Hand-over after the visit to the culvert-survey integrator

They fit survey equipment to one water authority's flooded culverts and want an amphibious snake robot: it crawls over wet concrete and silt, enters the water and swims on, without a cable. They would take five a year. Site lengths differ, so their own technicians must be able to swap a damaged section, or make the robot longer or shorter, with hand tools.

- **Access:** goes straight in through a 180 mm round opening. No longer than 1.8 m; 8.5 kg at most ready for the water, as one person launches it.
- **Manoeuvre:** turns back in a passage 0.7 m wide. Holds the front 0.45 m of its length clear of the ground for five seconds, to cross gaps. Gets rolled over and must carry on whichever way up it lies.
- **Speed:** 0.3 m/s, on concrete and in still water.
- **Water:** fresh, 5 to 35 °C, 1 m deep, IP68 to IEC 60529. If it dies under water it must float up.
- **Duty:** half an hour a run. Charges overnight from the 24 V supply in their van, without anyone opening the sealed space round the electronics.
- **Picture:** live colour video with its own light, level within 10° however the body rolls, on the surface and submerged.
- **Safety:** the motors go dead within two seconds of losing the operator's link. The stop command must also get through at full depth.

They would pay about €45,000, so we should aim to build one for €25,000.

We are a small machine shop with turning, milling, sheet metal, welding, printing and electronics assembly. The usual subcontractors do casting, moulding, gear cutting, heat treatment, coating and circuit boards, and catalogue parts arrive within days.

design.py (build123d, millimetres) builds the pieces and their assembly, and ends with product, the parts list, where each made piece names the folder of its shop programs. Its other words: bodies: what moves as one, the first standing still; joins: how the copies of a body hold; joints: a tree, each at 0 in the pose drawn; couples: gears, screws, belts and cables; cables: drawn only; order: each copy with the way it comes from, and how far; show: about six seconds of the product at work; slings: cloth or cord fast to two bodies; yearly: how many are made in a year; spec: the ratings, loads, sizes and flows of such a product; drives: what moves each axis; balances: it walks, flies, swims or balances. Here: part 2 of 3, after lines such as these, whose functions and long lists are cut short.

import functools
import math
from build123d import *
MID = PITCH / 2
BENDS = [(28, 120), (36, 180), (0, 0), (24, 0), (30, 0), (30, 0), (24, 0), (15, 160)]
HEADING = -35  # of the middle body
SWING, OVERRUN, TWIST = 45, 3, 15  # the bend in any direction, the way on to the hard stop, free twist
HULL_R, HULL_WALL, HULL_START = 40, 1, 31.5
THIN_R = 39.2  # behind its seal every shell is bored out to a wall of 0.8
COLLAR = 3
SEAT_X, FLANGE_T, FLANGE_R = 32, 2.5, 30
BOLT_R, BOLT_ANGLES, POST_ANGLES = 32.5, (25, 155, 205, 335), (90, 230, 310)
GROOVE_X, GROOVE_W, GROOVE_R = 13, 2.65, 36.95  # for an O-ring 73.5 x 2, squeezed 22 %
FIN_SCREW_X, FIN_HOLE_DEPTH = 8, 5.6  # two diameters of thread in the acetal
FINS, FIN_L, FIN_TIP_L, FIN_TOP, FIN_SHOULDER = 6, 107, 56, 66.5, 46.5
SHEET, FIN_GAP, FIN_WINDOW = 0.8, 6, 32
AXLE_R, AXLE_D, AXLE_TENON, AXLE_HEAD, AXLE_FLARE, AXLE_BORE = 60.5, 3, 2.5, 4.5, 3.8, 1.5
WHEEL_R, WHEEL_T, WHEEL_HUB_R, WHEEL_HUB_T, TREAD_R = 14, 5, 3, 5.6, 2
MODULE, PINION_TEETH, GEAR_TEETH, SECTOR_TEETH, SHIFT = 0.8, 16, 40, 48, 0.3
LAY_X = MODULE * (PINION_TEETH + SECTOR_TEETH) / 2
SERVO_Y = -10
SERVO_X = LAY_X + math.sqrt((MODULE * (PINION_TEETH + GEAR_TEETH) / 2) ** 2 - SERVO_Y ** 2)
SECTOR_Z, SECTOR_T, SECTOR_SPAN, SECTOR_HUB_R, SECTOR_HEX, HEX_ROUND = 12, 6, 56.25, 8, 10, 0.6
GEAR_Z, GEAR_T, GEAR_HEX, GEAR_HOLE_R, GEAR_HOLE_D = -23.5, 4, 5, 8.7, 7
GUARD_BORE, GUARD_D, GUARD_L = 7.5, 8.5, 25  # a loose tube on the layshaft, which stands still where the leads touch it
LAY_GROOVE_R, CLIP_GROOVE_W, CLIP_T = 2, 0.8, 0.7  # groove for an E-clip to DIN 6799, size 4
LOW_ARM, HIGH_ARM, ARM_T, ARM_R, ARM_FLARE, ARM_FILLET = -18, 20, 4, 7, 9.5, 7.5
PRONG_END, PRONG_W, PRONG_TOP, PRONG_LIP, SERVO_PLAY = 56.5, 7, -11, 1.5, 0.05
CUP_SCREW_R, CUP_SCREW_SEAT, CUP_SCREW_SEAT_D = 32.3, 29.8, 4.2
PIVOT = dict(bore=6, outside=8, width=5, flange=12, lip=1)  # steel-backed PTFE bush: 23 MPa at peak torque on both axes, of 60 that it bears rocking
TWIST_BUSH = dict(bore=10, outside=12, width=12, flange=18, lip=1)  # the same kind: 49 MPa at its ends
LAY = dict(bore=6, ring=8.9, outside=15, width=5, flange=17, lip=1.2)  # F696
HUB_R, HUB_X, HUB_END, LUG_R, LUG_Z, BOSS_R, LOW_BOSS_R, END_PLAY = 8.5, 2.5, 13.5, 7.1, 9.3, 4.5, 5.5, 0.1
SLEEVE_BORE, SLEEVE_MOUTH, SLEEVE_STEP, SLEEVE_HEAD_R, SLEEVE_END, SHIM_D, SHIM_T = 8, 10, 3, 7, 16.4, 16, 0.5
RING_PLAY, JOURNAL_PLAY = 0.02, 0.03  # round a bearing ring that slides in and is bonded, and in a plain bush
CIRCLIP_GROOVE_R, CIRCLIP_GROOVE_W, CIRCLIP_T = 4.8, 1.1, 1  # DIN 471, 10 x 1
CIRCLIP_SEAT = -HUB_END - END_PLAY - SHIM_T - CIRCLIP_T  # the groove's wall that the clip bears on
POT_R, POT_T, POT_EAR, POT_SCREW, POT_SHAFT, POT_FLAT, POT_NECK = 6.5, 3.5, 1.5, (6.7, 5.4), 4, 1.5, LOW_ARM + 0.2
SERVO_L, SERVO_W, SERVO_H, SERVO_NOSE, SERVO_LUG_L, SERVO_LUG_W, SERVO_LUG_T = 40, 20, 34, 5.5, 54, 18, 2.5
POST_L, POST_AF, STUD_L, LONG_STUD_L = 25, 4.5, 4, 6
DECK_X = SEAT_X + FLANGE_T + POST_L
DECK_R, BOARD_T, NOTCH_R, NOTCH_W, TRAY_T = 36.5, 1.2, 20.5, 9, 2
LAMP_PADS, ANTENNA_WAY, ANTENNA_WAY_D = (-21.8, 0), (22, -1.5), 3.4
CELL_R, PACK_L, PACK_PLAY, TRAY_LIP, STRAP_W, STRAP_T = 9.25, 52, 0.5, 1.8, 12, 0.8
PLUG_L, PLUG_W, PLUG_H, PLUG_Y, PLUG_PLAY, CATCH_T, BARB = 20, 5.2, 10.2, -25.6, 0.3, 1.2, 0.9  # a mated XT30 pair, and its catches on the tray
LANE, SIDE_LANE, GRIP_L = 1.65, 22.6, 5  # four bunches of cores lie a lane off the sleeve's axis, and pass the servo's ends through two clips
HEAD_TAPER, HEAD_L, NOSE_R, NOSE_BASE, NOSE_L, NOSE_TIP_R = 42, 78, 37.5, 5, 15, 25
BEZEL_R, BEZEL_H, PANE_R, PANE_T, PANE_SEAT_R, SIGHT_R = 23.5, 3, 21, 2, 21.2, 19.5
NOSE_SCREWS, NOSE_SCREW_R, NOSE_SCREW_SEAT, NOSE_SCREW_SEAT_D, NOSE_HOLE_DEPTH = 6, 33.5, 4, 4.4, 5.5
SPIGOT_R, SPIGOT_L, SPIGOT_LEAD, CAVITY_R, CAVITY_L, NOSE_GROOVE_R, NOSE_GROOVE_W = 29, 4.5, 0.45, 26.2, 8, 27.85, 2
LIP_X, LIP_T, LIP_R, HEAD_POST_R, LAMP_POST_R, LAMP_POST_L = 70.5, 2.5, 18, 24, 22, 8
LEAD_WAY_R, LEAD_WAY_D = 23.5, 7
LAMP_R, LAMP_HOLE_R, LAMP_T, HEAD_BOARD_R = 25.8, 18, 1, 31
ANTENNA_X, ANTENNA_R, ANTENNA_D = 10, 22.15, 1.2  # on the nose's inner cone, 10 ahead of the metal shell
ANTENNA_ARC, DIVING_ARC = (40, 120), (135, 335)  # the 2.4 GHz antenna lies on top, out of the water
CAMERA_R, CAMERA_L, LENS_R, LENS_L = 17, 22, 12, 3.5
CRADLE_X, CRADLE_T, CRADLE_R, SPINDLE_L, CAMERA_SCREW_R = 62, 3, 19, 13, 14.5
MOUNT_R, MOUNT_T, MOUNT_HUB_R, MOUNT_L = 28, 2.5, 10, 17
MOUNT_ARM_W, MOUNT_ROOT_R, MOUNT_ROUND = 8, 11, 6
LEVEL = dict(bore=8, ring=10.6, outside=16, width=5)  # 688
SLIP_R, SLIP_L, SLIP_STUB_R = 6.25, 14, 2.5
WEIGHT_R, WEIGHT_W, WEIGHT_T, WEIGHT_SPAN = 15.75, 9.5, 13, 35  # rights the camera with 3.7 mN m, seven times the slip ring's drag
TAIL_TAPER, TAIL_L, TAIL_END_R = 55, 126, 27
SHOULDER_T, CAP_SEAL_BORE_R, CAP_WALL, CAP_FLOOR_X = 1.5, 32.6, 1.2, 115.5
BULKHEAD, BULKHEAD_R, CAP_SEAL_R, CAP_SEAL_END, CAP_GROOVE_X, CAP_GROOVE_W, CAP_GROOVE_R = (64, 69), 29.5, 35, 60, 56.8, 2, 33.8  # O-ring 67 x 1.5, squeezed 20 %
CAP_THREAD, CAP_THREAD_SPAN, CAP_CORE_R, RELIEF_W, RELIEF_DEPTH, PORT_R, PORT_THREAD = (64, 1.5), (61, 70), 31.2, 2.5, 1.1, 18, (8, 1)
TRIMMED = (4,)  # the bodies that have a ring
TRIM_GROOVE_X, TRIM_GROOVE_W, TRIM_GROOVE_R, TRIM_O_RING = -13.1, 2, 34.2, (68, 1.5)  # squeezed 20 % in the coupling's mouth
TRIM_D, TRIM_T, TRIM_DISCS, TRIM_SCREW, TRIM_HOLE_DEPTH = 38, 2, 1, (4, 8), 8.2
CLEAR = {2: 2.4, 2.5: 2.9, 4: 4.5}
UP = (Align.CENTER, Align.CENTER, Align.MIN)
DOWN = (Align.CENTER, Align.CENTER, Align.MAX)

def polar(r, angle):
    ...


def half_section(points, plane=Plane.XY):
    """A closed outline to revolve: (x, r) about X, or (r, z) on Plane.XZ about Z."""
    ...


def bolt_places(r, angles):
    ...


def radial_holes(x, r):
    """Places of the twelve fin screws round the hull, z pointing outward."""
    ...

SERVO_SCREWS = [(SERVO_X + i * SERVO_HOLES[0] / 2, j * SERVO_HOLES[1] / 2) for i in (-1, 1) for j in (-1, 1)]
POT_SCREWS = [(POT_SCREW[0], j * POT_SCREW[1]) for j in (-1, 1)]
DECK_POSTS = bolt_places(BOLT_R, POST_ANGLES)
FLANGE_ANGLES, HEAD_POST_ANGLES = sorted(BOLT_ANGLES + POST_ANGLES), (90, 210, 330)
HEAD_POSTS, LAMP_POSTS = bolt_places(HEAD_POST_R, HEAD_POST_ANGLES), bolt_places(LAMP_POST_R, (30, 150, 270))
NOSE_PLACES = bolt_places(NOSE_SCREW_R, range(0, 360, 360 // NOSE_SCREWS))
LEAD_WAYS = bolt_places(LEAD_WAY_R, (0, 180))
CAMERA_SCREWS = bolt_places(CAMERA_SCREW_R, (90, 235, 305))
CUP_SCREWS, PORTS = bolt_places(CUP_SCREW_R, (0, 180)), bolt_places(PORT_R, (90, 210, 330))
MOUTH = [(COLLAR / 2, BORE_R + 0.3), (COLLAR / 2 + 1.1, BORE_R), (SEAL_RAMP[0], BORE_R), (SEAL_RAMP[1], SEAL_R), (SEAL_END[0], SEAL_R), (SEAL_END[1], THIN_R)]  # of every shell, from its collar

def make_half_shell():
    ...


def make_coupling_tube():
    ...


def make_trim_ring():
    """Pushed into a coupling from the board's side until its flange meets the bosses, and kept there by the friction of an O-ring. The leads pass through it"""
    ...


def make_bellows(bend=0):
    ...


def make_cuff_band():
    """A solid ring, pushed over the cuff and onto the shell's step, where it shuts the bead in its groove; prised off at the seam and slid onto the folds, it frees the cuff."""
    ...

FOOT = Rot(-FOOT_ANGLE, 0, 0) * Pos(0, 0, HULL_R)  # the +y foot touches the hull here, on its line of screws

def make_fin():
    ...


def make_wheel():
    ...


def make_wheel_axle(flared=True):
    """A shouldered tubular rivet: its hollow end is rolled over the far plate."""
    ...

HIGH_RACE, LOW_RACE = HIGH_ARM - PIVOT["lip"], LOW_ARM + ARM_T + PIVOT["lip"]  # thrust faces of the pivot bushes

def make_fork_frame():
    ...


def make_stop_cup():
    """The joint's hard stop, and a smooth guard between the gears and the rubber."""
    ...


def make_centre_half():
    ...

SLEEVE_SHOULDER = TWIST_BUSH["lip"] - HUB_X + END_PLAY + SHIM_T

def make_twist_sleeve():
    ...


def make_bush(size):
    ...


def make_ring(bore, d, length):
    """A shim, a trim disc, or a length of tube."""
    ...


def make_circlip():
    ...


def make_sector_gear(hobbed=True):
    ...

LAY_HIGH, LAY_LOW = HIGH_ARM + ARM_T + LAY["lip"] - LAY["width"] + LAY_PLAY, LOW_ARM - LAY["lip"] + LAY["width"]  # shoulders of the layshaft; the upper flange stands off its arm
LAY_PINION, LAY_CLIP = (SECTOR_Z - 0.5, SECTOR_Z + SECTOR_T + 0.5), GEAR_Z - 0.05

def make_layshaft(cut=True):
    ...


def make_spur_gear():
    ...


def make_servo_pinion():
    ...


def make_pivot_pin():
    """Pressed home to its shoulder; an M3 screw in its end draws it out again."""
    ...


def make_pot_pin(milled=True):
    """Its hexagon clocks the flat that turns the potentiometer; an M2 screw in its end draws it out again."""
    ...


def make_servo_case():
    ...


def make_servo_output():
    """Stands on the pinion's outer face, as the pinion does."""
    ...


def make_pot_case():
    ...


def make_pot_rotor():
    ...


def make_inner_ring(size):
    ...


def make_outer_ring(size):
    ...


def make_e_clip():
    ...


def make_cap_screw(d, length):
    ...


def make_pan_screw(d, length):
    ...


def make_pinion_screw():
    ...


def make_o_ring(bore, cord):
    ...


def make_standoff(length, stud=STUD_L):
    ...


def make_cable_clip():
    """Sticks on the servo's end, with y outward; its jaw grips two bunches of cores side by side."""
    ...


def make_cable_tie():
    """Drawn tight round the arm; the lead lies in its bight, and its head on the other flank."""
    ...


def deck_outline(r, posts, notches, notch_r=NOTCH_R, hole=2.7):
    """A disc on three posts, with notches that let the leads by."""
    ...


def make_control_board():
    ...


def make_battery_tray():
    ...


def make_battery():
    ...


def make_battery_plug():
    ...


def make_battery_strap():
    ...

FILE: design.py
def make_head_board():
    with BuildPart() as board:
        extrude(deck_outline(HEAD_BOARD_R, HEAD_POSTS, (270,), 22), BOARD_T)
    return board.part


def make_lamp_board():
    with BuildPart() as board:
        with BuildSketch():
            Circle(LAMP_R)
            Circle(LAMP_HOLE_R, mode=Mode.SUBTRACT)
            with Locations(*LAMP_POSTS):
                Circle(2.7 / 2, mode=Mode.SUBTRACT)
            with Locations(ANTENNA_WAY):
                Circle(ANTENNA_WAY_D / 2, mode=Mode.SUBTRACT)
        extrude(amount=LAMP_T)
    return board.part


# ======== Head and tail
LIP_ROOT_R = THIN_R - (HULL_R - NOSE_R) * (LIP_X - HEAD_TAPER) / (HEAD_L - HEAD_TAPER)  # the bore follows the taper


def make_head_shell():
    with BuildPart() as shell:
        revolve(half_section([
            (COLLAR / 2, HULL_R), (HEAD_TAPER, HULL_R), (HEAD_L, NOSE_R), (HEAD_L, SPIGOT_R + SPIGOT_LEAD), (HEAD_L - 1.2, SPIGOT_R),
            (LIP_X + LIP_T, SPIGOT_R), (LIP_X + LIP_T, LIP_R), (LIP_X, LIP_R), (LIP_X, LIP_ROOT_R), (HEAD_TAPER, THIN_R), *MOUTH[::-1]]), Axis.X)
        with BuildSketch(Plane.YZ.offset(LIP_X)):  # M2.5 for the posts, and a way for lamp and antenna leads
            with Locations(*HEAD_POSTS, *LAMP_POSTS):
                Circle(2.5 / 2)
            with Locations(*LEAD_WAYS):
                Circle(LEAD_WAY_D / 2)
        extrude(amount=LIP_T, mode=Mode.SUBTRACT)
        with BuildSketch(Plane.YZ.offset(HEAD_L)):
            with Locations(*NOSE_PLACES):
                Circle(2 / 2)
        extrude(amount=-NOSE_HOLE_DEPTH, mode=Mode.SUBTRACT)
        with Locations(*radial_holes(FIN_SCREW_X, HULL_R)):
            Cylinder(CLEAR[2] / 2, 2 * HULL_WALL, align=DOWN, mode=Mode.SUBTRACT)
    return shell.part


def make_nose_ring():
    """x runs from the head shell's face."""
    r, groove = SPIGOT_R - 0.05, -(SPIGOT_L - NOSE_GROOVE_W) / 2
    with BuildPart() as ring:
        revolve(half_section([
            (-SPIGOT_L, CAVITY_R), (-SPIGOT_L, r - 0.3), (0.5 - SPIGOT_L, r), (groove - NOSE_GROOVE_W, r), (groove - NOSE_GROOVE_W, NOSE_GROOVE_R), (groove, NOSE_GROOVE_R),
            (groove, r), (0, r), (0, NOSE_R), (NOSE_BASE, NOSE_R), (NOSE_L, NOSE_TIP_R), (NOSE_L, PANE_SEAT_R), (NOSE_L - 1, PANE_SEAT_R), (NOSE_L - 1, SIGHT_R),
            (NOSE_L - 2.5, SIGHT_R), (CAVITY_L, CAVITY_R)]), Axis.X)
        with BuildSketch(Plane.YZ):
            with Locations(*NOSE_PLACES):
                Circle(CLEAR[2] / 2)
        extrude(amount=NOSE_L, mode=Mode.SUBTRACT)
        with BuildSketch(Plane.YZ.offset(NOSE_SCREW_SEAT)):
            with Locations(*NOSE_PLACES):
                Circle(NOSE_SCREW_SEAT_D / 2)
        extrude(amount=NOSE_L, mode=Mode.SUBTRACT)
    return ring.part


def make_antenna(arc):
    with BuildPart() as antenna:
        with BuildSketch(Plane.XY.rotated((arc[0], 0, 0))):
            with Locations((ANTENNA_X, ANTENNA_R)):
                Circle(ANTENNA_D / 2)
        revolve(axis=Axis.X, revolution_arc=arc[1] - arc[0])
    return antenna.part


def make_camera_window():
    with BuildPart() as pane:
        Cylinder(PANE_R, PANE_T, align=UP)
    return pane.part


def make_window_bezel():
    with BuildPart() as bezel:
        revolve(half_section([(PANE_SEAT_R, 0), (BEZEL_R, 0), (BEZEL_R, BEZEL_H - 0.6), (BEZEL_R - 0.6, BEZEL_H), (SIGHT_R + 1, BEZEL_H), (SIGHT_R + 0.5, BEZEL_H - 0.5),
                              (SIGHT_R + 0.5, PANE_T - 1), (PANE_SEAT_R, PANE_T - 1)], Plane.XZ), Axis.Z)
    return bezel.part


MOUNT_X = LIP_X - POST_L - MOUNT_T
MOUNT_SEAT = MOUNT_L - 2 * LEVEL["width"]


def make_camera_mount():
    seat = (LEVEL["outside"] + RING_PLAY) / 2
    with BuildPart() as mount:
        revolve(half_section([(SLIP_R, 0), (MOUNT_R, 0), (MOUNT_R, MOUNT_T), (MOUNT_HUB_R, MOUNT_T), (MOUNT_HUB_R, MOUNT_L), (seat + 0.3, MOUNT_L), (seat, MOUNT_L - 0.3),
                              (seat, MOUNT_SEAT), (SLIP_R, MOUNT_SEAT)], Plane.XZ), Axis.Z)
        with BuildSketch() as spider:  # an arm to each post
            Circle(MOUNT_ROOT_R)
            for angle in HEAD_POST_ANGLES:
                Rectangle(HULL_R, MOUNT_ARM_W, rotation=angle, align=(Align.MIN, Align.CENTER))
            fillet([v for v in spider.vertices() if abs(math.hypot(v.X, v.Y) - MOUNT_ROOT_R) < 0.01 and abs(v.Y) > 0.01], MOUNT_ROUND)
            with Locations(*HEAD_POSTS):
                Circle(CLEAR[2.5] / 2, mode=Mode.SUBTRACT)
        extrude(amount=MOUNT_L, mode=Mode.INTERSECT)
    return mount.part


def make_camera_cradle():
    r, shoulder = (LEVEL["bore"] - RING_PLAY) / 2, MOUNT_X + MOUNT_L - CRADLE_X
    with BuildPart() as cradle:
        revolve(half_section([(SLIP_STUB_R, CRADLE_T), (CRADLE_R, CRADLE_T), (CRADLE_R, 0), (r + 1, 0), (r + 1, shoulder), (r, shoulder), (r, 0.3 - SPINDLE_L),
                              (r - 0.3, -SPINDLE_L), (SLIP_STUB_R, -SPINDLE_L)], Plane.XZ), Axis.Z)
        with Locations(*CAMERA_SCREWS):
            Hole(CLEAR[2] / 2)
    return cradle.part


def make_pendulum_weight():
    with BuildPart() as weight:
        with BuildSketch():
            SlotArc(Edge.make_circle(WEIGHT_R, start_angle=270 - WEIGHT_SPAN, end_angle=270 + WEIGHT_SPAN), WEIGHT_W)
            with Locations(*CAMERA_SCREWS[1:]):
                Circle(CLEAR[2] / 2, mode=Mode.SUBTRACT)
        extrude(amount=WEIGHT_T)
    return weight.part


def make_camera():
    with BuildPart() as camera:
        revolve(half_section([(0, 0), (CAMERA_R, 0), (CAMERA_R, CAMERA_L), (LENS_R, CAMERA_L), (LENS_R, CAMERA_L + LENS_L), (LENS_R - 2, CAMERA_L + LENS_L),
                              (LENS_R - 2, CAMERA_L + 1), (0, CAMERA_L + 1)], Plane.XZ), Axis.Z)
        with Locations(*CAMERA_SCREWS):
            Cylinder(2 / 2, 6.5, align=UP, mode=Mode.SUBTRACT)
    return camera.part


def make_camera_lens():
    r = LENS_R - 2
    with BuildPart() as lens:
        revolve(half_section([(0, 0), (r, 0), (r, 3.5), (r - 2, 3.5), (r / 2, 2), (r / 2 - 1, 2.8), (0, 3.2)], Plane.XZ), Axis.Z)
    return lens.part


def make_slip_ring_case():
    with BuildPart() as case:
        Cylinder(SLIP_R - 0.03, SLIP_L, align=DOWN)
        Cylinder(SLIP_STUB_R + 0.05, SLIP_L - 2, align=DOWN, mode=Mode.SUBTRACT)
    return case.part


def make_slip_ring_rotor():
    with BuildPart() as rotor:
        with Locations((0, 0, 5)):
            Cylinder(SLIP_STUB_R - 0.03, SLIP_L + 2.9, align=DOWN)
    return rotor.part


def make_tail_shell():
    """Its bulkhead shuts the hull, and carries the charging socket and two valves"""
    r, thread, (inside, end) = CAP_SEAL_R - 0.05, CAP_THREAD[0] / 2, BULKHEAD
    groove, step, neck = CAP_GROOVE_X + CAP_GROOVE_W, TAIL_TAPER - SHOULDER_T, CAP_SEAL_END - SHOULDER_T
    with BuildPart() as shell:
        revolve(half_section([
            (COLLAR / 2, HULL_R), (TAIL_TAPER, HULL_R), (TAIL_TAPER, r), (CAP_GROOVE_X, r), (CAP_GROOVE_X, CAP_GROOVE_R), (groove, CAP_GROOVE_R), (groove, r),
            (CAP_SEAL_END - 0.3, r), (CAP_SEAL_END, r - 0.3), (CAP_SEAL_END, thread - RELIEF_DEPTH), (CAP_SEAL_END + RELIEF_W, thread - RELIEF_DEPTH), (CAP_SEAL_END + RELIEF_W, thread),
            (end - 0.8, thread), (end, thread - 0.8), (end, 0), (inside, 0), (inside, BULKHEAD_R), (neck, BULKHEAD_R), (neck, CAP_SEAL_BORE_R), (step, CAP_SEAL_BORE_R),
            (step, THIN_R), *MOUTH[::-1]]), Axis.X)
        with BuildSketch(Plane.YZ.offset(inside)):
            with Locations(*PORTS):
                Circle(PORT_THREAD[0] / 2)
        extrude(amount=end - inside, mode=Mode.SUBTRACT)
        with Locations(*radial_holes(FIN_SCREW_X, HULL_R)):
            Cylinder(CLEAR[2] / 2, 2 * HULL_WALL, align=DOWN, mode=Mode.SUBTRACT)
    return shell.part


def make_port_fitting(d, length):
    """A socket or valve that screws into the bulkhead, on the sealing ring under its hexagon"""
    with BuildPart() as fitting:
        with BuildSketch():
            RegularPolygon(11 / 2, 6, major_radius=False)
        extrude(amount=4)
        Cylinder(d / 2, length, align=UP)
        Cylinder(PORT_THREAD[0] / 2, BULKHEAD[1] - BULKHEAD[0] + 1, align=DOWN)
        with Locations((0, 0, length)):
            Cylinder(d / 2 - 1.2, 4, align=DOWN, mode=Mode.SUBTRACT)
    return fitting.part


def tail_line(wall):
    """Behind the fins the cylinder breaks into a cone, which runs tangent into the round tip: the break, the joint and the tip's radius."""
    run = TAIL_L - TAIL_END_R - TAIL_TAPER
    lean = math.atan2(HULL_R, run) - math.asin(TAIL_END_R / math.hypot(run, HULL_R))
    dx, dr = polar(TAIL_END_R - wall, 90 - math.degrees(lean))
    return (TAIL_TAPER - wall * math.tan(lean / 2), HULL_R - wall), (TAIL_L - TAIL_END_R + dx, dr), TAIL_END_R - wall


def make_tail_cone():
    """Screws off by hand, for charging and trimming."""
    (start, joint, nose), (in_start, in_joint, in_nose) = tail_line(0), tail_line(CAP_WALL)
    tip, floor = (TAIL_L, 0), (CAP_FLOOR_X, math.sqrt(in_nose ** 2 - (CAP_FLOOR_X - TAIL_L + TAIL_END_R) ** 2))
    thread, (step, relief) = CAP_THREAD[0] / 2, CAP_THREAD_SPAN
    cone = in_start[0] + (in_joint[0] - in_start[0]) * (in_start[1] - CAP_CORE_R) / (in_start[1] - in_joint[1])
    with BuildPart() as cap:
        with BuildSketch():
            with BuildLine():
                Polyline(in_joint, (cone, CAP_CORE_R), (relief + RELIEF_W, CAP_CORE_R), (relief + RELIEF_W, thread + 0.2), (relief, thread + 0.2), (relief, thread), (step, thread),
                         (step, CAP_SEAL_R), (TAIL_TAPER + 1.2, CAP_SEAL_R), (TAIL_TAPER, CAP_SEAL_R + 0.45), start, joint)
                RadiusArc(joint, tip, nose)
                Polyline(tip, (floor[0], 0), floor)
                RadiusArc(in_joint, floor, in_nose)
            make_face()
        revolve(axis=Axis.X)
        with Locations(Plane.YZ.offset(CAP_FLOOR_X)):
            Cylinder(TRIM_SCREW[0] / 2, TRIM_HOLE_DEPTH, align=UP, mode=Mode.SUBTRACT)
    return cap.part


def make_trim_disc():
    return make_ring(CLEAR[TRIM_SCREW[0]], TRIM_D, TRIM_T)


JOINTS = len(BENDS)
ROOT = JOINTS // 2
AXIS_Z = polar(AXLE_R + WHEEL_R - TREAD_R, 60)[1] + polar(WHEEL_T / 2 - TREAD_R, 60)[0] + TREAD_R
TURNS = [Rot(side, 0, 0) * Rot(0, 0, bend) * Rot(-side, 0, 0) for bend, side in BENDS]  # a bellows bends without twisting
BODY = {ROOT: Pos(0, 0, AXIS_Z) * Rot(0, 0, HEADING)}
for j in range(ROOT - 1, -1, -1):
    BODY[j] = BODY[j + 1] * Pos(MID, 0, 0) * TURNS[j] * Pos(MID, 0, 0)
for j in range(ROOT, JOINTS):
    BODY[j + 1] = BODY[j] * Pos(-MID, 0, 0) * TURNS[j].inverse() * Pos(-MID, 0, 0)
BODIES = [BODY[k] for k in range(JOINTS + 1)]


def point(place, x=0, y=0, z=0):
    return [round(v, 4) for v in (place * Pos(x, y, z)).position]


def way(place, x=0, y=0, z=0):
    return [round(v, 6) for v in (place * Pos(x, y, z)).position - place.position]


def joint_angles(turn):
    """Yaw, twist and pitch that give a turn."""
    x, y, z = way(turn, x=1), way(turn, y=1), way(turn, z=1)
    return [math.degrees(a) for a in (math.atan2(-y[0], y[1]), math.asin(y[2]), math.atan2(-x[2], z[2]))]


# Half modules: 2 j is the front half of joint j (pitch, board), 2 j + 1 its rear half (yaw, battery).
ANGLES = [joint_angles(turn) for turn in TURNS]
HALVES = [place for j in range(JOINTS) for place in (BODY[j] * Pos(-MID, 0, 0) * Rot(90, 0, 0), BODY[j + 1] * Pos(MID, 0, 0) * Rot(0, 0, 180))]
SWUNG = [a for yaw, _, pitch in ANGLES for a in (pitch, yaw)]  # each centre half in its fork
CENTRES = [half * Rot(0, 0, a) for half, a in zip(HALVES, SWUNG)]
STAGE_2, STAGE_1 = SECTOR_TEETH / PINION_TEETH, GEAR_TEETH / PINION_TEETH
MESH = math.degrees(math.atan2(SERVO_Y, SERVO_X - LAY_X))
LAY_TURNS = [180 / PINION_TEETH - STAGE_2 * a for a in SWUNG]
LAYS = [half * Pos(LAY_X, 0, 0) * Rot(0, 0, a) for half, a in zip(HALVES, LAY_TURNS)]
OUTPUTS = [half * Pos(SERVO_X, SERVO_Y, GEAR_Z) * Rot(0, 0, MESH + 180 / PINION_TEETH - STAGE_1 * (a - MESH)) for half, a in zip(HALVES, LAY_TURNS)]
FIN_PLACES = [body * Rot(30 + 360 / FINS * k, 0, 0) for body in BODIES for k in range(FINS)]
AXLES = [fin * Pos(0, 0, AXLE_R) * Rot(-90, 0, 0) for fin in FIN_PLACES]
BELLOWS = [BODY[j + 1] * Pos(MID, 0, 0) * Rot(side, 0, 0) for j, (_, side) in enumerate(BENDS)]
HEAD, TAIL, FLIP = BODIES[0], BODIES[-1] * Rot(0, 0, 180), Rot(180, 0, 0)


def across(place, x):
    """A plane across the hull at x, with z along it."""
    return place * Plane.YZ.offset(x).location


DECKS = [across(half, DECK_X) for half in HALVES]
HEAD_DECK = across(HEAD, MOUNT_X - POST_L)
FEET = [(fin * Rot(0, 0, turn) * FOOT, (-1) ** k * (1 if turn else -1) * FIN_SCREW_X) for k, fin in enumerate(FIN_PLACES) for turn in (0, 180)]
PIVOT_SEATS = [Pos(0, 0, HIGH_RACE), Pos(0, 0, LOW_RACE) * FLIP]
SHIM_SEATS = (SLEEVE_SHOULDER - SHIM_T, CIRCLIP_SEAT + CIRCLIP_T)
LAY_SEATS = [Pos(0, 0, LAY_HIGH + LAY["width"]) * FLIP, Pos(0, 0, LAY_LOW - LAY["width"])]
LEVEL_SEATS = [across(HEAD, MOUNT_X + MOUNT_SEAT + k * LEVEL["width"]) for k in (0, 1)]


def bellows_bent(bend):
    return [place * make_bellows(bend) for place, (angle, _) in zip(BELLOWS, BENDS) if angle == bend]


def copies(piece, places):
    return [place * piece for place in places]


if __name__ == "__main__":
    assembly = Compound(children=[
        *copies(make_half_shell(), HALVES),  # Half shell
        *copies(make_coupling_tube(), BODIES),  # Coupling tube
        *copies(make_o_ring(73.5, 2), [across(body, e * (GROOVE_X + GROOVE_W / 2)) for body in BODIES for e in (1, -1)]),  # Coupling O-ring
        *copies(make_trim_ring(), [BODIES[k] * Rot(90, 0, 0) for k in TRIMMED]),  # Trim ring
        *copies(make_o_ring(*TRIM_O_RING), [across(BODIES[k], TRIM_GROOVE_X + TRIM_GROOVE_W / 2) for k in TRIMMED]),  # Trim O-ring
        *bellows_bent(0),  # Bellows
        *bellows_bent(15),  # Bellows bent 15
        *bellows_bent(24),  # Bellows bent 24
        *bellows_bent(28),  # Bellows bent 28
        *bellows_bent(30),  # Bellows bent 30
        *bellows_bent(36),  # Bellows bent 36
        *copies(make_cuff_band(), HALVES),  # Cuff band
        *copies(make_fin(), FIN_PLACES),  # Fin
        *copies(make_wheel(), AXLES),  # Wheel
        *copies(make_wheel_axle(), AXLES),  # Wheel axle
        *copies(make_pan_screw(2, 6), [foot * Pos(x, 0, SHEET) for foot, x in FEET]),  # Fin screw
        *copies(make_fork_frame(), HALVES),  # Fork frame
        *copies(make_cap_screw(2.5, 6), [across(half, SEAT_X + FLANGE_T) * Pos(*p) for half in HALVES for p in bolt_places(BOLT_R, BOLT_ANGLES)]),  # Shell screw
        *copies(make_stop_cup(), HALVES),  # Stop cup
        *copies(make_cap_screw(2, 5), [across(half, CUP_SCREW_SEAT) * Pos(*p) for half in HALVES for p in CUP_SCREWS]),  # Cup screw
        *copies(make_centre_half(), CENTRES),  # Centre half
        *copies(make_twist_sleeve(), CENTRES[1::2]),  # Twist sleeve
        *copies(make_bush(TWIST_BUSH), [across(centre, HUB_X - TWIST_BUSH["lip"]) for centre in CENTRES[::2]]),  # Twist bush
        *copies(make_ring(TWIST_BUSH["bore"], SHIM_D, SHIM_T), [across(centre, x) for centre in CENTRES[1::2] for x in SHIM_SEATS]),  # Thrust shim
        *copies(make_circlip(), CENTRES[1::2]),  # Circlip
        *copies(make_sector_gear(), [centre * Pos(0, 0, SECTOR_Z) for centre in CENTRES]),  # Sector gear
        *copies(make_pivot_pin(), CENTRES),  # Pivot pin
        *copies(make_pot_pin(), CENTRES),  # Potentiometer pin
        *copies(make_bush(PIVOT), [half * seat for half in HALVES for seat in PIVOT_SEATS]),  # Pivot bush
        *copies(make_outer_ring(LAY), [lay * seat for lay in LAYS for seat in LAY_SEATS]),  # Layshaft bearing outer ring
        *copies(make_inner_ring(LAY), [lay * seat for lay in LAYS for seat in LAY_SEATS]),  # Layshaft bearing inner ring
        *copies(make_layshaft(), LAYS),  # Layshaft
        *copies(make_ring(GUARD_BORE, GUARD_D, GUARD_L), [lay * Pos(0, 0, LAY_LOW) for lay in LAYS]),  # Layshaft guard
        *copies(make_spur_gear(), [lay * Pos(0, 0, GEAR_Z) for lay in LAYS]),  # Spur gear
        *copies(make_e_clip(), [lay * Pos(0, 0, LAY_CLIP - CLIP_T) for lay in LAYS]),  # E-clip
        *copies(make_servo_case(), HALVES),  # Servo
        *copies(make_servo_output(), OUTPUTS),  # Servo output
        *copies(make_servo_pinion(), OUTPUTS),  # Servo pinion
        *copies(make_pinion_screw(), [output * FLIP for output in OUTPUTS]),  # Pinion screw
        *copies(make_cap_screw(2.5, 6), [half * Pos(*p, PRONG_TOP + SERVO_LUG_T) for half in HALVES for p in SERVO_SCREWS]),  # Servo screw
        *copies(make_cable_clip(), [half * Pos(SERVO_X, 0, 0) * Rot(0, 0, a) * Pos(0, SERVO_L / 2, 0) for half in HALVES for a in (0, 180)]),  # Cable clip
        *copies(make_pot_case(), HALVES),  # Potentiometer
        *copies(make_pot_rotor(), CENTRES),  # Potentiometer rotor
        *copies(make_pan_screw(2, 5), [half * Pos(*p, LOW_ARM - POT_EAR) * FLIP for half in HALVES for p in POT_SCREWS]),  # Potentiometer screw
        *copies(make_cable_tie(), HALVES),  # Cable tie
        *copies(make_standoff(POST_L), [deck * Pos(*p, -POST_L) for deck in DECKS for p in DECK_POSTS] + [across(HEAD, LIP_X) * Pos(*p) * FLIP for p in HEAD_POSTS]),  # Standoff
        *copies(make_control_board(), DECKS[::2]),  # Control board
        *copies(make_battery_tray(), DECKS[1::2]),  # Battery tray
        *copies(make_battery(), DECKS[1::2]),  # Battery
        *copies(make_battery_plug(), DECKS[1::2]),  # Battery plug
        *copies(make_battery_strap(), DECKS[1::2]),  # Battery strap
        *copies(make_pan_screw(2.5, 6), [deck * Pos(*p, (BOARD_T, TRAY_T)[h % 2]) for h, deck in enumerate(DECKS) for p in DECK_POSTS]),  # Deck screw
        HEAD * make_head_shell(),  # Head shell-1
        HEAD * Pos(HEAD_L, 0, 0) * make_nose_ring(),  # Nose ring-1
        across(HEAD, HEAD_L - SPIGOT_L / 2) * make_o_ring(55.5, 1.5),  # Nose O-ring-1
        HEAD * Pos(HEAD_L, 0, 0) * make_antenna(ANTENNA_ARC),  # Antenna-1
        HEAD * Pos(HEAD_L, 0, 0) * make_antenna(DIVING_ARC),  # Diving antenna-1
        across(HEAD, HEAD_L + NOSE_L - 1) * make_camera_window(),  # Camera window-1
        across(HEAD, HEAD_L + NOSE_L) * make_window_bezel(),  # Window bezel-1
        *copies(make_cap_screw(2, 8), [across(HEAD, HEAD_L + NOSE_SCREW_SEAT) * Pos(*p) for p in NOSE_PLACES]),  # Nose screw
        *copies(make_standoff(LAMP_POST_L), [across(HEAD, LIP_X + LIP_T) * Pos(*p) for p in LAMP_POSTS]),  # Lamp standoff
        across(HEAD, LIP_X + LIP_T + LAMP_POST_L) * make_lamp_board(),  # Lamp board-1
        *copies(make_pan_screw(2.5, 6), [across(HEAD, LIP_X + LIP_T + LAMP_POST_L + LAMP_T) * Pos(*p) for p in LAMP_POSTS]),  # Lamp screw
        *copies(make_standoff(POST_L, LONG_STUD_L), [across(HEAD, MOUNT_X) * Pos(*p) * FLIP for p in HEAD_POSTS]),  # Head standoff
        across(HEAD, MOUNT_X) * make_camera_mount(),  # Camera mount-1
        *copies(make_outer_ring(LEVEL), LEVEL_SEATS),  # Cradle bearing outer ring
        *copies(make_inner_ring(LEVEL), LEVEL_SEATS),  # Cradle bearing inner ring
        across(HEAD, CRADLE_X) * make_camera_cradle(),  # Camera cradle-1
        across(HEAD, CRADLE_X - WEIGHT_T) * make_pendulum_weight(),  # Pendulum weight-1
        across(HEAD, CRADLE_X + CRADLE_T) * make_camera(),  # Camera-1
        across(HEAD, CRADLE_X + CRADLE_T + CAMERA_L + 1) * make_camera_lens(),  # Camera lens-1
        across(HEAD, CRADLE_X) * Pos(*CAMERA_SCREWS[0]) * FLIP * make_cap_screw(2, 8),  # Camera screw-1
        *copies(make_cap_screw(2, 20), [across(HEAD, CRADLE_X - WEIGHT_T) * Pos(*p) * FLIP for p in CAMERA_SCREWS[1:]]),  # Weight screw
        across(HEAD, CRADLE_X - SPINDLE_L - 1) * make_slip_ring_case(),  # Slip ring-1
        across(HEAD, CRADLE_X - SPINDLE_L - 1) * make_slip_ring_rotor(),  # Slip ring rotor-1
        HEAD_DECK * Rot(0, 180, 0) * make_head_board(),  # Head board-1
        *copies(make_pan_screw(2.5, 6), [HEAD_DECK * Pos(*p, -BOARD_T) * FLIP for p in HEAD_POSTS]),  # Head board screw
        TAIL * make_tail_shell(),  # Tail shell-1
        across(TAIL, CAP_GROOVE_X + CAP_GROOVE_W / 2) * make_o_ring(67, 1.5),  # Tail O-ring-1
        across(TAIL, BULKHEAD[1]) * Pos(*PORTS[0]) * make_port_fitting(8, 12),  # Charging socket-1
        across(TAIL, BULKHEAD[1]) * Pos(*PORTS[1]) * make_port_fitting(7.7, 20),  # Filling valve-1

        across(TAIL, BULKHEAD[1]) * Pos(*PORTS[2]) * make_port_fitting(10, 14),  # Relief valve-1
        TAIL * make_tail_cone(),  # Tail cone-1
        *copies(make_trim_disc(), [across(TAIL, CAP_FLOOR_X - TRIM_T * (k + 1)) for k in range(TRIM_DISCS)]),  # Trim disc
        across(TAIL, CAP_FLOOR_X - TRIM_T * TRIM_DISCS) * FLIP * make_cap_screw(*TRIM_SCREW),  # Trim screw-1
    ])


# ======== The product
def of(name, owner=0, count=1):
    """Names of the copies of a piece that belong to one half module, joint or body."""
    return [f"{name}-{owner * count + k + 1}" for k in range(count)]


def one(name, owner=0):
    return f"{name}-{owner + 1}"


def bellows_name(bend):
    return f"Bellows bent {bend}" if bend else "Bellows"


def made(folder, material, finish):
    return {"folder": folder, "material": material, "finish": finish}


def thread(d, pitch, start, end, male=False):
    return {"male": male, "d": d, "pitch": pitch, "from": list(start), "to": list(end)}


def standoff(length, material, finish, stud=STUD_L):
    return {"bought": f"hexagon standoff M2.5 x {length}, male-female, stud {stud}, {material}", "material": material, "finish": finish,
            "threads": [thread(2.5, 0.45, (0, 0, 0), (0, 0, -stud), True), thread(2.5, 0.45, (0, 0, length), (0, 0, length - 6))]}


def port_fitting(name, grams):
    return {"bought": f"{name}, M8 x 1, with sealing ring", "material": "brass C360", "finish": "nickel", "grams": grams,
            "threads": [thread(*PORT_THREAD, (0, 0, 0), (0, 0, BULKHEAD[0] - BULKHEAD[1] - 1), True)]}


def bush(size, grams):
    return {"bought": "flanged plain bearing, steel-backed, PTFE-lined, {bore} x {outside} x {width}, flange {flange}".format(**size), "finish": "bronze", "grams": grams}


BRONZE, HULL_ALLOY = "#a9857a anodised aluminium", "aluminium 6061-T6"
GEAR_STEEL = "alloy steel 42CrMo4"  # bought quenched and tempered, 650 MPa at yield
SERVO = "metal-geared DC servo motor 40 x 20 x 36, 7.4 V 2.5 A, 1.5 N m, 91 rpm, endless rotation, suppressed, eyelets for M2.5"
POT, SLIP_RING = "hollow-shaft rotary potentiometer 10 kohm, 4 mm D bore", "capsule slip ring 12.5 x 14, 4 ways, 1 A, drag 0.5 mN m"
LAY_BEARING = "flanged ball bearing F696ZZ 6 x 15 x 5, clearance MC5"  # 0.013 at the least, of which the tight inner ring takes 0.011 at the most
pieces = {
    "Half shell": made("half_shell", HULL_ALLOY, BRONZE),
    "Coupling tube": made("coupling_tube", "acetal (POM)", "white plastic"),
    "Coupling O-ring": {"bought": "ORING 73.5x2", "material": "rubber NBR"},
    "Trim ring": made("trim_ring", "brass C360", "brass"),
    "Trim O-ring": {"bought": "ORING 68x1.5", "material": "rubber NBR"},
    **{bellows_name(bend): made(f"bellows_{bend}", "rubber CR", "#1c1f22 rubber") for bend, _ in BENDS},
    "Cuff band": made("cuff_band", HULL_ALLOY, "#77828c anodised aluminium"),
    "Fin": made("fin", "aluminium 5052-H32", BRONZE),
    "Wheel": made("wheel", "acetal (POM)", "#2c2f33 plastic"),
    "Wheel axle": {**made("wheel_axle", "stainless steel 304", "stainless steel"), "set": True},
    "Fin screw": {"bought": "ISO7045 M2x6", "material": "stainless steel 304", "finish": "stainless steel"},
    "Fork frame": made("fork_frame", "aluminium 7075-T6", "aluminium"),
    "Shell screw": {"bought": "ISO4762 M2.5x6 thread lock"},
    "Stop cup": made("stop_cup", "aluminium 7075-T6", "aluminium"),
    "Cup screw": {"bought": "ISO4762 M2x5 thread lock"},
    "Centre half": made("centre_half", "aluminium 7075-T6", "aluminium"),
    "Twist sleeve": made("twist_sleeve", GEAR_STEEL, "steel"),
    "Twist bush": bush(TWIST_BUSH, 4.2),
    "Thrust shim": {"bought": "shim ring DIN 988 10 x 16 x 0.5, hardened", "material": "spring steel", "finish": "steel"},
    "Circlip": {"bought": "circlip DIN 471 10 x 1", "material": "spring steel", "finish": "blackened steel", "flexible": True},
    "Sector gear": made("sector_gear", GEAR_STEEL, "steel"),
    "Pivot pin": made("pivot_pin", GEAR_STEEL, "steel"),
    "Potentiometer pin": made("potentiometer_pin", "stainless steel 303", "stainless steel"),
    "Pivot bush": bush(PIVOT, 1.3),
    "Layshaft bearing outer ring": {"bought": LAY_BEARING, "material": "bearing steel 100Cr6", "grams": 3},
    "Layshaft bearing inner ring": {"bought": LAY_BEARING, "material": "bearing steel 100Cr6", "grams": 1.3},
    "Layshaft": made("layshaft", GEAR_STEEL, "steel"),
    "Layshaft guard": {"bought": "PTFE tube 7.5 x 8.5, 25 long", "material": "PTFE", "finish": "white plastic"},
    "Spur gear": made("spur_gear", "aluminium 7075-T6", "#55564f anodised aluminium"),  # hard anodised and greased; 200 MPa at the root at peak torque, of 500 at yield
    "E-clip": {"bought": "DIN6799 4"},
    "Servo": {"bought": SERVO, "finish": "black plastic", "grams": 57.5},
    "Servo output": {"bought": SERVO, "finish": "steel", "grams": 2.5, "threads": [thread(3, 0.5, (0, 0, 0.2), (0, 0, 7.5))]},
    "Servo pinion": made("servo_pinion", GEAR_STEEL, "steel"),
    "Pinion screw": {"bought": "flanged button head socket screw ISO 7380-2 M3 x 6, thread lock", "finish": "blackened steel", "threads": [thread(3, 0.5, (0, 0, 0), (0, 0, -6), True)]},
    "Servo screw": {"bought": "ISO4762 M2.5x6 thread lock"},
    "Cable clip": {"bought": "self-adhesive cable clip, opening 6.6 x 3.3", "material": "PA6", "finish": "white plastic"},
    "Potentiometer": {"bought": POT, "finish": "blue plastic", "grams": 1.5},
    "Potentiometer rotor": {"bought": POT, "finish": "white plastic", "grams": 0.2},
    "Potentiometer screw": {"bought": "ISO7045 M2x5 thread lock"},
    "Cable tie": {"bought": "cable tie 71 x 1.8", "material": "PA6", "finish": "white plastic", "flexible": True},
    "Standoff": standoff(POST_L, HULL_ALLOY, "aluminium"),
    "Control board": made("control_board", "FR4", "green plastic"),
    "Battery tray": made("battery_tray", "PA12", "grey plastic"),
    "Battery": {"bought": "lithium-ion battery pack, two 18500 cells, 7.4 V 1.5 Ah, 8 A, with protection and thermistor", "finish": "blue plastic", "grams": 71},
    "Battery plug": {"bought": "keyed XT30 plug and socket, mated, 15 A", "finish": "yellow plastic", "grams": 2},
    "Battery strap": {"bought": "hook-and-loop strap 12 x 150", "material": "fabric", "finish": "black fabric", "flexible": True, "grams": 1},
    "Deck screw": {"bought": "ISO7045 M2.5x6 thread lock"},
    "Head shell": made("head_shell", HULL_ALLOY, BRONZE),
    "Nose ring": made("nose_ring", "acrylic", "clear"),
    "Nose O-ring": {"bought": "ORING 55.5x1.5", "material": "rubber NBR"},
    "Antenna": {"bought": "flexible wire antenna, 2.4 GHz, 1.2 x 31, with U.FL lead", "finish": "#3aa6b5 plastic", "flexible": True, "grams": 0.2},
    "Diving antenna": {"bought": "flexible wire antenna, coil-loaded, 433 MHz, 1.2 x 77, with U.FL lead", "finish": "white plastic", "flexible": True, "grams": 0.4},
    "Camera window": made("camera_window", "acrylic", "clear"),
    "Window bezel": made("window_bezel", HULL_ALLOY, "#17181a anodised aluminium"),
    "Nose screw": {"bought": "ISO4762 M2x8", "material": "stainless steel 304", "finish": "stainless steel"},
    "Lamp standoff": standoff(LAMP_POST_L, "PA6", "white plastic"),  # tracks run under it
    "Lamp board": made("lamp_board", "FR4", "white plastic"),
    "Lamp screw": {"bought": "ISO7045 M2.5x6"},
    "Head standoff": standoff(POST_L, HULL_ALLOY, "aluminium", LONG_STUD_L),
    "Camera mount": made("camera_mount", HULL_ALLOY, "aluminium"),
    "Cradle bearing outer ring": {"bought": "BEARING 688"},
    "Cradle bearing inner ring": {"bought": "BEARING 688"},
    "Camera cradle": made("camera_cradle", HULL_ALLOY, "aluminium"),
    "Pendulum weight": made("pendulum_weight", "brass C360", "brass"),
    "Camera": {"bought": "colour camera with analogue video output, 34 x 26, 7.4 V 1.2 W", "finish": "#8d8a70 aluminium", "grams": 28,
               "threads": [thread(2, 0.4, (*p, 0), (*p, 6.5)) for p in CAMERA_SCREWS]},
    "Camera lens": {"bought": "wide-angle board lens, 20 across", "finish": "black plastic", "grams": 4},
    "Camera screw": {"bought": "ISO4762 M2x8 thread lock"},
    "Weight screw": {"bought": "ISO4762 M2x20 thread lock"},
    "Slip ring": {"bought": SLIP_RING, "finish": "black plastic", "grams": 4},
    "Slip ring rotor": {"bought": SLIP_RING, "finish": "black plastic", "grams": 1},
    "Head board": made("head_board", "FR4", "green plastic"),
    "Head board screw": {"bought": "ISO7045 M2.5x6 thread lock"},
    "Tail shell": {**made("tail_shell", HULL_ALLOY, BRONZE), "threads": [thread(*CAP_THREAD, (CAP_SEAL_END + RELIEF_W, 0, 0), (BULKHEAD[1], 0, 0), True)]},
    "Tail O-ring": {"bought": "ORING 67x1.5", "material": "rubber NBR"},
    "Charging socket": port_fitting("keyed panel socket, 3 poles, 30 V 4 A, sealed when open, with a two-way JST PH header behind", 7),
    "Filling valve": port_fitting("Schrader tank valve", 9),
    "Relief valve": port_fitting("relief valve, 0.2 bar", 9),
    "Tail cone": {**made("tail_cone", HULL_ALLOY, BRONZE), "threads": [thread(*CAP_THREAD, *[(x, 0, 0) for x in CAP_THREAD_SPAN])]},
    "Trim disc": made("trim_disc", "brass C360", "brass"),
    "Trim screw": {"bought": "ISO4762 M4x8 thread lock"},
}

BODY_NAMES = ["head", *[f"body {k + 1}" for k in range(1, JOINTS)], "tail"]
AXES = [f"{kind} {j + 1}" for j in range(JOINTS) for kind in ("pitch", "yaw")]
FORKS = [BODY_NAMES[(h + 1) // 2] for h in range(2 * JOINTS)]  # the body that carries each half module
BELLOWS_NAMES = [one(bellows_name(bend), sum(b == bend for b, _ in BENDS[:j])) for j, (bend, _) in enumerate(BENDS)]
bodies = {name: [] for name in (BODY_NAMES[ROOT], *BODY_NAMES)}
joints, joins, couples, drives = [], [], [], []


def hinge(name, on, moves, place, axis, turned=False, **more):
    """Behind the middle body the chain is walked backward, so that an angle means the same at every joint."""
    on, moves, axis = (moves, on, [-v for v in axis]) if turned else (on, moves, axis)
    joints.append({"name": name, "type": "hinge", "on": on, "moves": moves, "at": point(place), "axis": way(place, *axis), **more})


for j in (*range(ROOT - 1, -1, -1), *range(ROOT, JOINTS)):
    front, rear, behind = 2 * j, 2 * j + 1, j >= ROOT
    span = lambda reach, angle: [round(-reach - angle, 1), round(reach - angle, 1)]
    # The joint bends 45 degrees in any direction, and its stop cups meet at 48: one axis has its whole range while the other is near straight.
    swing = lambda h, other: {"range": span(SWING, SWUNG[h]), **({"after": {AXES[other]: round(-SWUNG[other], 1)}} if abs(SWUNG[other]) > 10 else {})}
    chain = [(AXES[rear], FORKS[rear], f"{AXES[rear]} centre", HALVES[rear], (0, 0, 1), swing(rear, front)),
             (f"twist {j + 1}", f"{AXES[rear]} centre", f"{AXES[front]} centre", CENTRES[front], (1, 0, 0), {"range": span(TWIST, ANGLES[j][1]), "holds_by": "load", "lifted": True}),
             (AXES[front], f"{AXES[front]} centre", FORKS[front], HALVES[front], (0, 0, -1), swing(front, rear))]
    for *link, more in chain[::-1] if behind else chain:
        hinge(*link, behind, **more)
    bodies[FORKS[front]] += [BELLOWS_NAMES[j], one("Control board", j)]
    bodies[FORKS[rear]] += [one(name, j) for name in ("Battery tray", "Battery", "Battery plug", "Battery strap")]
    bodies[f"{AXES[front]} centre"] = [one("Twist bush", j)]
    bodies[f"{AXES[rear]} centre"] = [one("Twist sleeve", j), one("Circlip", j), *of("Thrust shim", j, 2)]
    joins += [[one("Twist bush", j), one("Centre half", front), "press"], [one("Twist sleeve", j), one("Centre half", rear), "press"],
              [one("Circlip", j), one("Twist sleeve", j), "snap"], [one("Battery plug", j), one("Battery tray", j), "snap"],
              *[[one("Battery strap", j), one(part, j), "tie"] for part in ("Battery", "Battery tray")],  # pulled tight and closed by hook and loop, not knotted
              *[[BELLOWS_NAMES[j], one(part, h), how] for h in (front, rear) for part, how in (("Half shell", "snap"), ("Cuff band", "press"))]]

for h, (half, axis, fork) in enumerate(zip(HALVES, AXES, FORKS)):
    frame, centre, shaft, pins = one("Fork frame", h), one("Centre half", h), one("Layshaft", h), [one("Pivot pin", h), one("Potentiometer pin", h)]
    bushes, outer, inner = (of(name, h, 2) for name in ("Pivot bush", "Layshaft bearing outer ring", "Layshaft bearing inner ring"))
    bodies[fork] += [frame, *bushes, *outer, *[one(name, h) for name in ("Half shell", "Cuff band", "Stop cup", "Servo", "Potentiometer", "Cable tie")], *of("Shell screw", h, 4), *of("Cup screw", h, 2),
                     *of("Servo screw", h, 4), *of("Cable clip", h, 2), *of("Potentiometer screw", h, 2), *of("Standoff", h, 3), *of("Deck screw", h, 3)]
    bodies[f"{axis} centre"] += [centre, *pins, one("Sector gear", h), one("Potentiometer rotor", h)]
    bodies[f"{axis} layshaft"] = [shaft, one("Spur gear", h), one("E-clip", h), one("Layshaft guard", h), *inner]
    bodies[f"{axis} servo"] = [one(name, h) for name in ("Servo output", "Servo pinion", "Pinion screw")]
    hinge(f"{axis} layshaft", fork, f"{axis} layshaft", LAYS[h], (0, 0, 1))
    hinge(f"{axis} servo", fork, f"{axis} servo", OUTPUTS[h], (0, 0, 1))
    couples += [{"follows": f"{axis} layshaft", "drive": axis, "ratio": -STAGE_2, "between": [shaft, one("Sector gear", h)]},
                {"follows": f"{axis} servo", "drive": f"{axis} layshaft", "ratio": -STAGE_1, "between": [one("Servo pinion", h), one("Spur gear", h)]}]
    drives.append({"joint": axis, "by": [one("Servo", h), one("Servo output", h)], "rated": 3, "peak": 9, "speed": 70})
    joins += [[one("Cuff band", h), one("Half shell", h), "press"]] + [[part, frame, "press"] for part in bushes] + [[part, centre, "press"] for part in (*pins, one("Sector gear", h))]
    joins += [[ring, shaft, "press"] for ring in inner] + [[ring, frame, "glue"] for ring in outer]  # the outer rings slide in, and retaining compound sets round them unloaded
    joins += [[one("E-clip", h), shaft, "snap"], *[[clip, one("Servo", h), "glue"] for clip in of("Cable clip", h, 2)], [one("Cable tie", h), frame, "tie"],
              [one("Potentiometer rotor", h), pins[1], "press"]]  # pushed on by hand, and turned by the pin's flat

for k, name in enumerate(BODY_NAMES):
    bodies[name] += [one("Coupling tube", k), *of("Coupling O-ring", k, 2), *of("Fin", k, FINS), *of("Wheel axle", k, FINS), *of("Fin screw", k, 2 * FINS)]
for n, k in enumerate(TRIMMED):
    bodies[BODY_NAMES[k]] += [one("Trim ring", n), one("Trim O-ring", n)]
for w, axle in enumerate(AXLES):
    bodies[f"wheel {w + 1}"] = [one("Wheel", w)]
    hinge(f"wheel {w + 1}", BODY_NAMES[w // FINS], f"wheel {w + 1}", axle, (0, 0, 1))
    joins.append([one("Wheel axle", w), one("Fin", w), "stake"])

bodies["head"] += [*[one(name) for name in ("Head shell", "Nose ring", "Nose O-ring", "Antenna", "Diving antenna", "Camera window", "Window bezel", "Lamp board", "Camera mount", "Slip ring", "Head board")],
                   *of("Nose screw", 0, NOSE_SCREWS), *of("Lamp standoff", 0, 3), *of("Lamp screw", 0, 3), *of("Standoff", len(HALVES), 3), *of("Head standoff", 0, 3),
                   *of("Head board screw", 0, 3), *of("Cradle bearing outer ring", 0, 2)]
bodies["camera"] = [*[one(name) for name in ("Camera cradle", "Camera", "Camera lens", "Camera screw", "Pendulum weight", "Slip ring rotor")], *of("Weight screw", 0, 2),
                    *of("Cradle bearing inner ring", 0, 2)]
bodies["tail"] += [*[one(name) for name in ("Tail shell", "Tail O-ring", "Charging socket", "Filling valve", "Relief valve", "Tail cone", "Trim screw")], *of("Trim disc", 0, TRIM_DISCS)]
hinge("camera levelling", "head", "camera", HEAD * Pos(CRADLE_X, 0, 0), (1, 0, 0), holds_by="load")  # its own pendulum turns it
joins += [*[[one(name), "Nose ring-1", "glue"] for name in ("Antenna", "Diving antenna", "Camera window", "Window bezel")],  # the window's bond is also its seal
          ["Camera lens-1", "Camera-1", "glue"],
          ["Slip ring-1", "Camera mount-1", "glue"], ["Slip ring rotor-1", "Camera cradle-1", "glue"], *[[ring, "Camera mount-1", "glue"] for ring in of("Cradle bearing outer ring", 0, 2)],
          *[[ring, "Camera cradle-1", "glue"] for ring in of("Cradle bearing inner ring", 0, 2)]]  # sliding fits with retaining compound, which leave the balls free


# ---- Order of assembly
def put(names, place=None, towards=None, travel=20):
    names = [names] if isinstance(names, str) else names
    return {"put": names} if place is None else {"put": names, "from": way(place, *towards), "travel": travel}


def aside(name, steps, place=None, towards=None, travel=20):
    return [{"group": name, "steps": steps}, put("@" + name, place, towards, travel)]


OUT, IN, ABOVE, BELOW = (1, 0, 0), (-1, 0, 0), (0, 0, 1), (0, 0, -1)


def fork_steps(h):
    half, rings = HALVES[h], lambda k: [of(f"Layshaft bearing {ring} ring", h, 2)[k] for ring in ("outer", "inner")]
    return [put(one("Fork frame", h)),
            *[{"put": [name], "path": [way(half, z=6 * z), way(half, x=-25)]} for name, z in zip(of("Pivot bush", h, 2), (-1, 1))],  # each is drawn in by a bolt through its seat
            put(rings(1), half, BELOW, 10), *aside(f"{AXES[h]} layshaft", [put(one("Layshaft", h)), put(one("Layshaft guard", h), half, BELOW, 40)], half, ABOVE, 55),
            put(rings(0), half, ABOVE, 10), put(one("Spur gear", h), half, BELOW, 10), put(one("E-clip", h), LAYS[h], IN, 10),
            put(one("Stop cup", h), half, IN, 40), put(of("Cup screw", h, 2), half, OUT, 30),
            put([one("Servo", h), one("Servo output", h)], half, ABOVE, 50), put(of("Servo screw", h, 4), half, ABOVE, 45),
            *[put(clip, half, (0, y, 0), 10) for clip, y in zip(of("Cable clip", h, 2), (1, -1))],
            put(one("Servo pinion", h), half, BELOW, 10), put(one("Pinion screw", h), half, BELOW, 10)]


def module_steps(j):
    front, rear, shims = 2 * j, 2 * j + 1, of("Thrust shim", j, 2)
    steps = [put(one("Centre half", rear)), put(one("Sector gear", rear), CENTRES[rear], ABOVE, 10), put(one("Twist sleeve", j), CENTRES[rear], OUT, 35), put(shims[0], CENTRES[rear], IN),
             *aside(f"{AXES[front]} centre", [put(one("Centre half", front)), put(one("Twist bush", j), CENTRES[front], IN, 22),
                                              put(one("Sector gear", front), CENTRES[front], ABOVE, 10)], CENTRES[front], OUT, 30),
             put(shims[1], CENTRES[front], OUT, 10), put(one("Circlip", j), CENTRES[front], OUT, 10)]
    for h in sorted((rear, front), key=lambda h: abs(SWUNG[h])):
        half = HALVES[h]
        steps += [*aside(f"{AXES[h]} fork", fork_steps(h), half, OUT, 45), put(one("Pivot pin", h), half, ABOVE, 18),
                  put(one("Potentiometer pin", h), half, BELOW, 16), put([one("Potentiometer", h), one("Potentiometer rotor", h)], half, BELOW, 8),
                  put(of("Potentiometer screw", h, 2), half, BELOW, 10), {"put": [one("Cable tie", h)], "in_place": "tied"}]
    steps.append(put(BELLOWS_NAMES[j], HALVES[front], OUT, 100))
    for h in (rear, front):
        half = HALVES[h]
        steps += [put(one("Cuff band", h), half, OUT, 35), put(one("Half shell", h), half, OUT, 35), put(of("Shell screw", h, 4) + of("Standoff", h, 3), half, OUT, 60),
                  put(one("Control board", j), half, OUT, 30) if h == front else put(one("Battery tray", j), half, OUT, 30), put(of("Deck screw", h, 3), half, OUT, 30)]
    return steps + [put(one("Battery", j), HALVES[rear], OUT, 30), {"put": [one("Battery strap", j)], "in_place": "threaded"}, put(one("Battery plug", j), HALVES[rear], OUT, 20)]


def tube_steps(k):
    steps = [put(one("Coupling tube", k)), *[put(ring, BODIES[k], towards, 10) for ring, towards in zip(of("Coupling O-ring", k, 2), (OUT, IN))]]
    if k in TRIMMED:
        n = TRIMMED.index(k)
        steps += aside(f"trim {k + 1}", [put(one("Trim ring", n)), put(one("Trim O-ring", n), BODIES[k], OUT, 10)], BODIES[k], IN, 25)
    return steps


def cradle_bearing(k):
    return [one(f"Cradle bearing {ring} ring", k) for ring in ("outer", "inner")]


head_steps = [
    put("Head shell-1"), put(of("Standoff", len(HALVES), 3), HEAD, IN, 80), put(of("Lamp standoff", 0, 3), HEAD, OUT), put("Lamp board-1", HEAD, OUT), put(of("Lamp screw", 0, 3), HEAD, OUT),
    *aside("camera unit", [
        put("Camera mount-1"), put(cradle_bearing(0), HEAD, OUT), put(cradle_bearing(1), HEAD, OUT),
        *aside("camera", [put("Camera cradle-1"), put("Camera-1", HEAD, OUT), put("Camera lens-1", HEAD, OUT), put(["Camera screw-1", "Pendulum weight-1"], HEAD, IN),
                          put(of("Weight screw", 0, 2), HEAD, IN, 25)], HEAD, OUT),
        put(["Slip ring-1", "Slip ring rotor-1"], HEAD, IN)], HEAD, IN, 95),
    put(of("Head standoff", 0, 3), HEAD, IN, 50), put("Head board-1", HEAD, IN, 25), put(of("Head board screw", 0, 3), HEAD, IN, 30),
    *aside("nose", [put("Nose ring-1"), put("Nose O-ring-1", HEAD, IN, 10), put(["Antenna-1", "Diving antenna-1"], HEAD, IN, 20), put("Camera window-1", HEAD, OUT, 10), put("Window bezel-1", HEAD, OUT, 10)], HEAD, OUT, 25),
    put(of("Nose screw", 0, NOSE_SCREWS), HEAD, OUT)]
order = [put("Tail shell-1"), put(["Tail O-ring-1", "Charging socket-1", "Filling valve-1", "Relief valve-1"], TAIL, OUT, 25)]
for k in range(JOINTS, -1, -1):
    order += aside(f"coupling {k + 1}", tube_steps(k), BODIES[k], OUT, 25)
    order += aside(f"module {k}", module_steps(k - 1), BODIES[k], OUT, 25) if k else aside("head", head_steps, HEAD, OUT, 25)
for w, fin in enumerate(FIN_PLACES):
    order += aside(f"fin {w + 1}", [put(one("Fin", w)), put(one("Wheel", w), fin, ABOVE, 25), put(one("Wheel axle", w), AXLES[w], ABOVE, 12)], fin, ABOVE, 10)
    order += [put(screw, foot, ABOVE, 8) for screw, (foot, _) in zip(of("Fin screw", w, 2), FEET[2 * w:])]
order += aside("tail cone", [put("Tail cone-1"), *[put(disc, TAIL, IN, 60) for disc in of("Trim disc", 0, TRIM_DISCS)], put("Trim screw-1", TAIL, IN, 70)], TAIL, OUT, 40)


# ---- Electrics
# Each module: 7.4 V from its own pack, 6 A at most, through fuse F1 and the polarity guard Q6 of its control board. Leads that pass the twist sleeve get their plugs after threading.
#   Motor rail: 7.4 V behind the motor switch Q1, which opens when the bus's enable line drops or the processor lets go; 2.5 A to each servo, through a shunt.
#     The same signal holds the changeover relay K1, 5 A, on the board's back above the servo. When it drops, it parts the servos from Q1 and the rail's capacitor,
#     and joins their supply leads: a motor that is turned by its load then brakes itself through the diodes of its driver.
#     The processor sums the heat of each servo from its current: it allows stall for 5 s and 0.8 A (the rated torque) for good, and opens Q1 if that fails or the pack passes 60 C.
#   Logic rail: 3.3 V, 0.1 A, behind Q4, which a magnet at the reed switch turns on from outside; processor, CAN transceiver and both potentiometers.
#   Yaw servo: PWM output 1, servo lead through the twist sleeve. Pitch servo: PWM output 2, servo lead inside the front half.
#   Yaw potentiometer: analogue input 0, lead through the sleeve, with the core of the pack's thermistor. Pitch potentiometer: analogue input 1, lead inside the front half.
#   Bus lead from board to board, through the sleeve: ground, CAN high and low, enable, numbering line, and the charging line.
# Charging line: 24 V, 1.7 A from the socket under the tail cone. Each board's charger gives its pack 8.4 V, 0.5 A, between 0 and 40 C; the hull stays shut.
#   Beside the socket the hull is filled to 10 kPa, which also tests its seals; the relief valve lets out what a cell may give off while charging.
# Head: 7.4 V, 0.6 A from the first module by the bus lead; lamps 0.1 A, camera 0.2 A through the slip ring, processor and both radios at 3.3 V.
#   The slip ring's other two ways bring the picture to the 2.4 GHz transmitter on the head's board.
# Stop circuit: a latch in the head holds the enable line up, and stays down until the operator arms it again. It is dropped by the remote's stop button, by a second
#   without the 433 MHz link, by a watchdog if the head's processor hangs, and, with no program in between, by a magnet at the Hall switch of any module.
#   Held there for 3 s, the magnet also switches the robot off. The hull has no button.
# Leads are loose cores of fine-stranded wire with no jacket, so that each bends by itself; the fifteen in a sleeve fill 27 % of it. Only the pack's plug is drawn
TURN_R, BOW, BOW_OUT, LOOP_R, LOOP_RISE, ROUND_PACK_R = 4.5, 8.5, 5.2, 24, 11, 33.3
PACK_LEAD, SERVO_LEAD, POT_LEAD = (1.5, "red", "black"), (1.2, "orange", "red", "brown"), (0.8, "red", "yellow", "black")  # across each core, and their colours
BUS_LEAD, THERMISTOR = (1, "black", "yellow", "green", "blue", "white", "red"), "white"


def spot(body, place, at, heading):
    return [body, point(place, *at), way(place, *Vector(heading).normalized())]


def in_half(h, *spots):
    return [spot(FORKS[h], HALVES[h], at, heading) for at, heading in spots]


def backward(spots):
    return [[body, at, [-v for v in heading]] for body, at, heading in spots[::-1]]


def cores(lead, spots, side):
    """The ways of a lead's cores, which lie in a ring round its middle line; the first starts on that side of it."""
    d, *colours = lead
    ways, last, side = [[] for _ in colours], Vector(spots[0][2]), Vector(side)
    for body, at, heading in spots:
        ahead = Vector(heading)
        side, last = side - (last + ahead) * side.dot(ahead) / (1 + last.dot(ahead)), ahead
        for k, core in enumerate(ways):
            u, v = polar(d / 2 / math.sin(math.pi / len(ways)), 360 * k / len(ways))
            core.append([body, [round(c, 3) for c in Vector(at) + side * u + ahead.cross(side) * v], heading])
    return ways


def laid(lead, ways):
    return [{"d": lead[0], "finish": f"{colour} plastic", "through": spots} for colour, spots in zip(lead[1:], ways)]


def slack(h, y):
    """How much of its bow a lead has left: all of it until the joint swings away from its side."""
    return math.sqrt(min(1, 1 + SWUNG[h] * y / SWING))


def from_sleeve(h, y, z, heading):
    """Out of the twist sleeve in the lane (y, z), and round the layshaft on that side."""
    swung = SWUNG[h] * y
    spots = [spot(f"{AXES[h]} centre", CENTRES[h], (HUB_END, y * LANE, z * LANE), OUT)]
    if heading > swung + 20:
        u, v, _ = point(Rot(0, 0, swung) * Pos(HUB_END, LANE + TURN_R) * Rot(0, 0, heading - swung), y=-TURN_R)
        spots += in_half(h, ((u, y * v, z * LANE), (*polar(1, y * heading), 0)))
    return spots


def in_clip(y, z):
    return [((SERVO_X + e * GRIP_L / 2, y, z), OUT) for e in (-1, 1)]


def to_side(h, y, z):
    """On through the frame's window in a slack bow, which pays out as the joint swings away, and through the clip on the servo's end."""
    left = slack(h, y)
    bow = (29.5 - BOW * left, y * (16.5 + BOW_OUT * left), z * (LANE + BOW * left))
    return from_sleeve(h, y, z, 90) + in_half(h, (bow, (*polar(1, y * (55 - 32 * left)), 0)), *in_clip(y * SIDE_LANE, z * LANE))


def on_arc(x, r, angle, sense):
    """A spot on a circle round the hull's axis, heading along it."""
    return (x, *polar(r, angle)), (0, *polar(sense, angle + 90))


def from_plug(h, y):
    """From one end of the battery's plug, round the pack's corner, to the tray's notch or into the pack."""
    x = DECK_X + TRAY_T + PLUG_H / 2
    return in_half(h, ((x, y * PLUG_L / 2, PLUG_Y), (0, y, 0)), on_arc(x, ROUND_PACK_R, 270 + 45 * y, y), ((x, y * 32, -7), (0, y * 0.1, 1)),
                   ((DECK_X, 31, LANE), IN) if y > 0 else ((x + 2, -PACK_L / 2, -0.5), (0, 1, 0)))
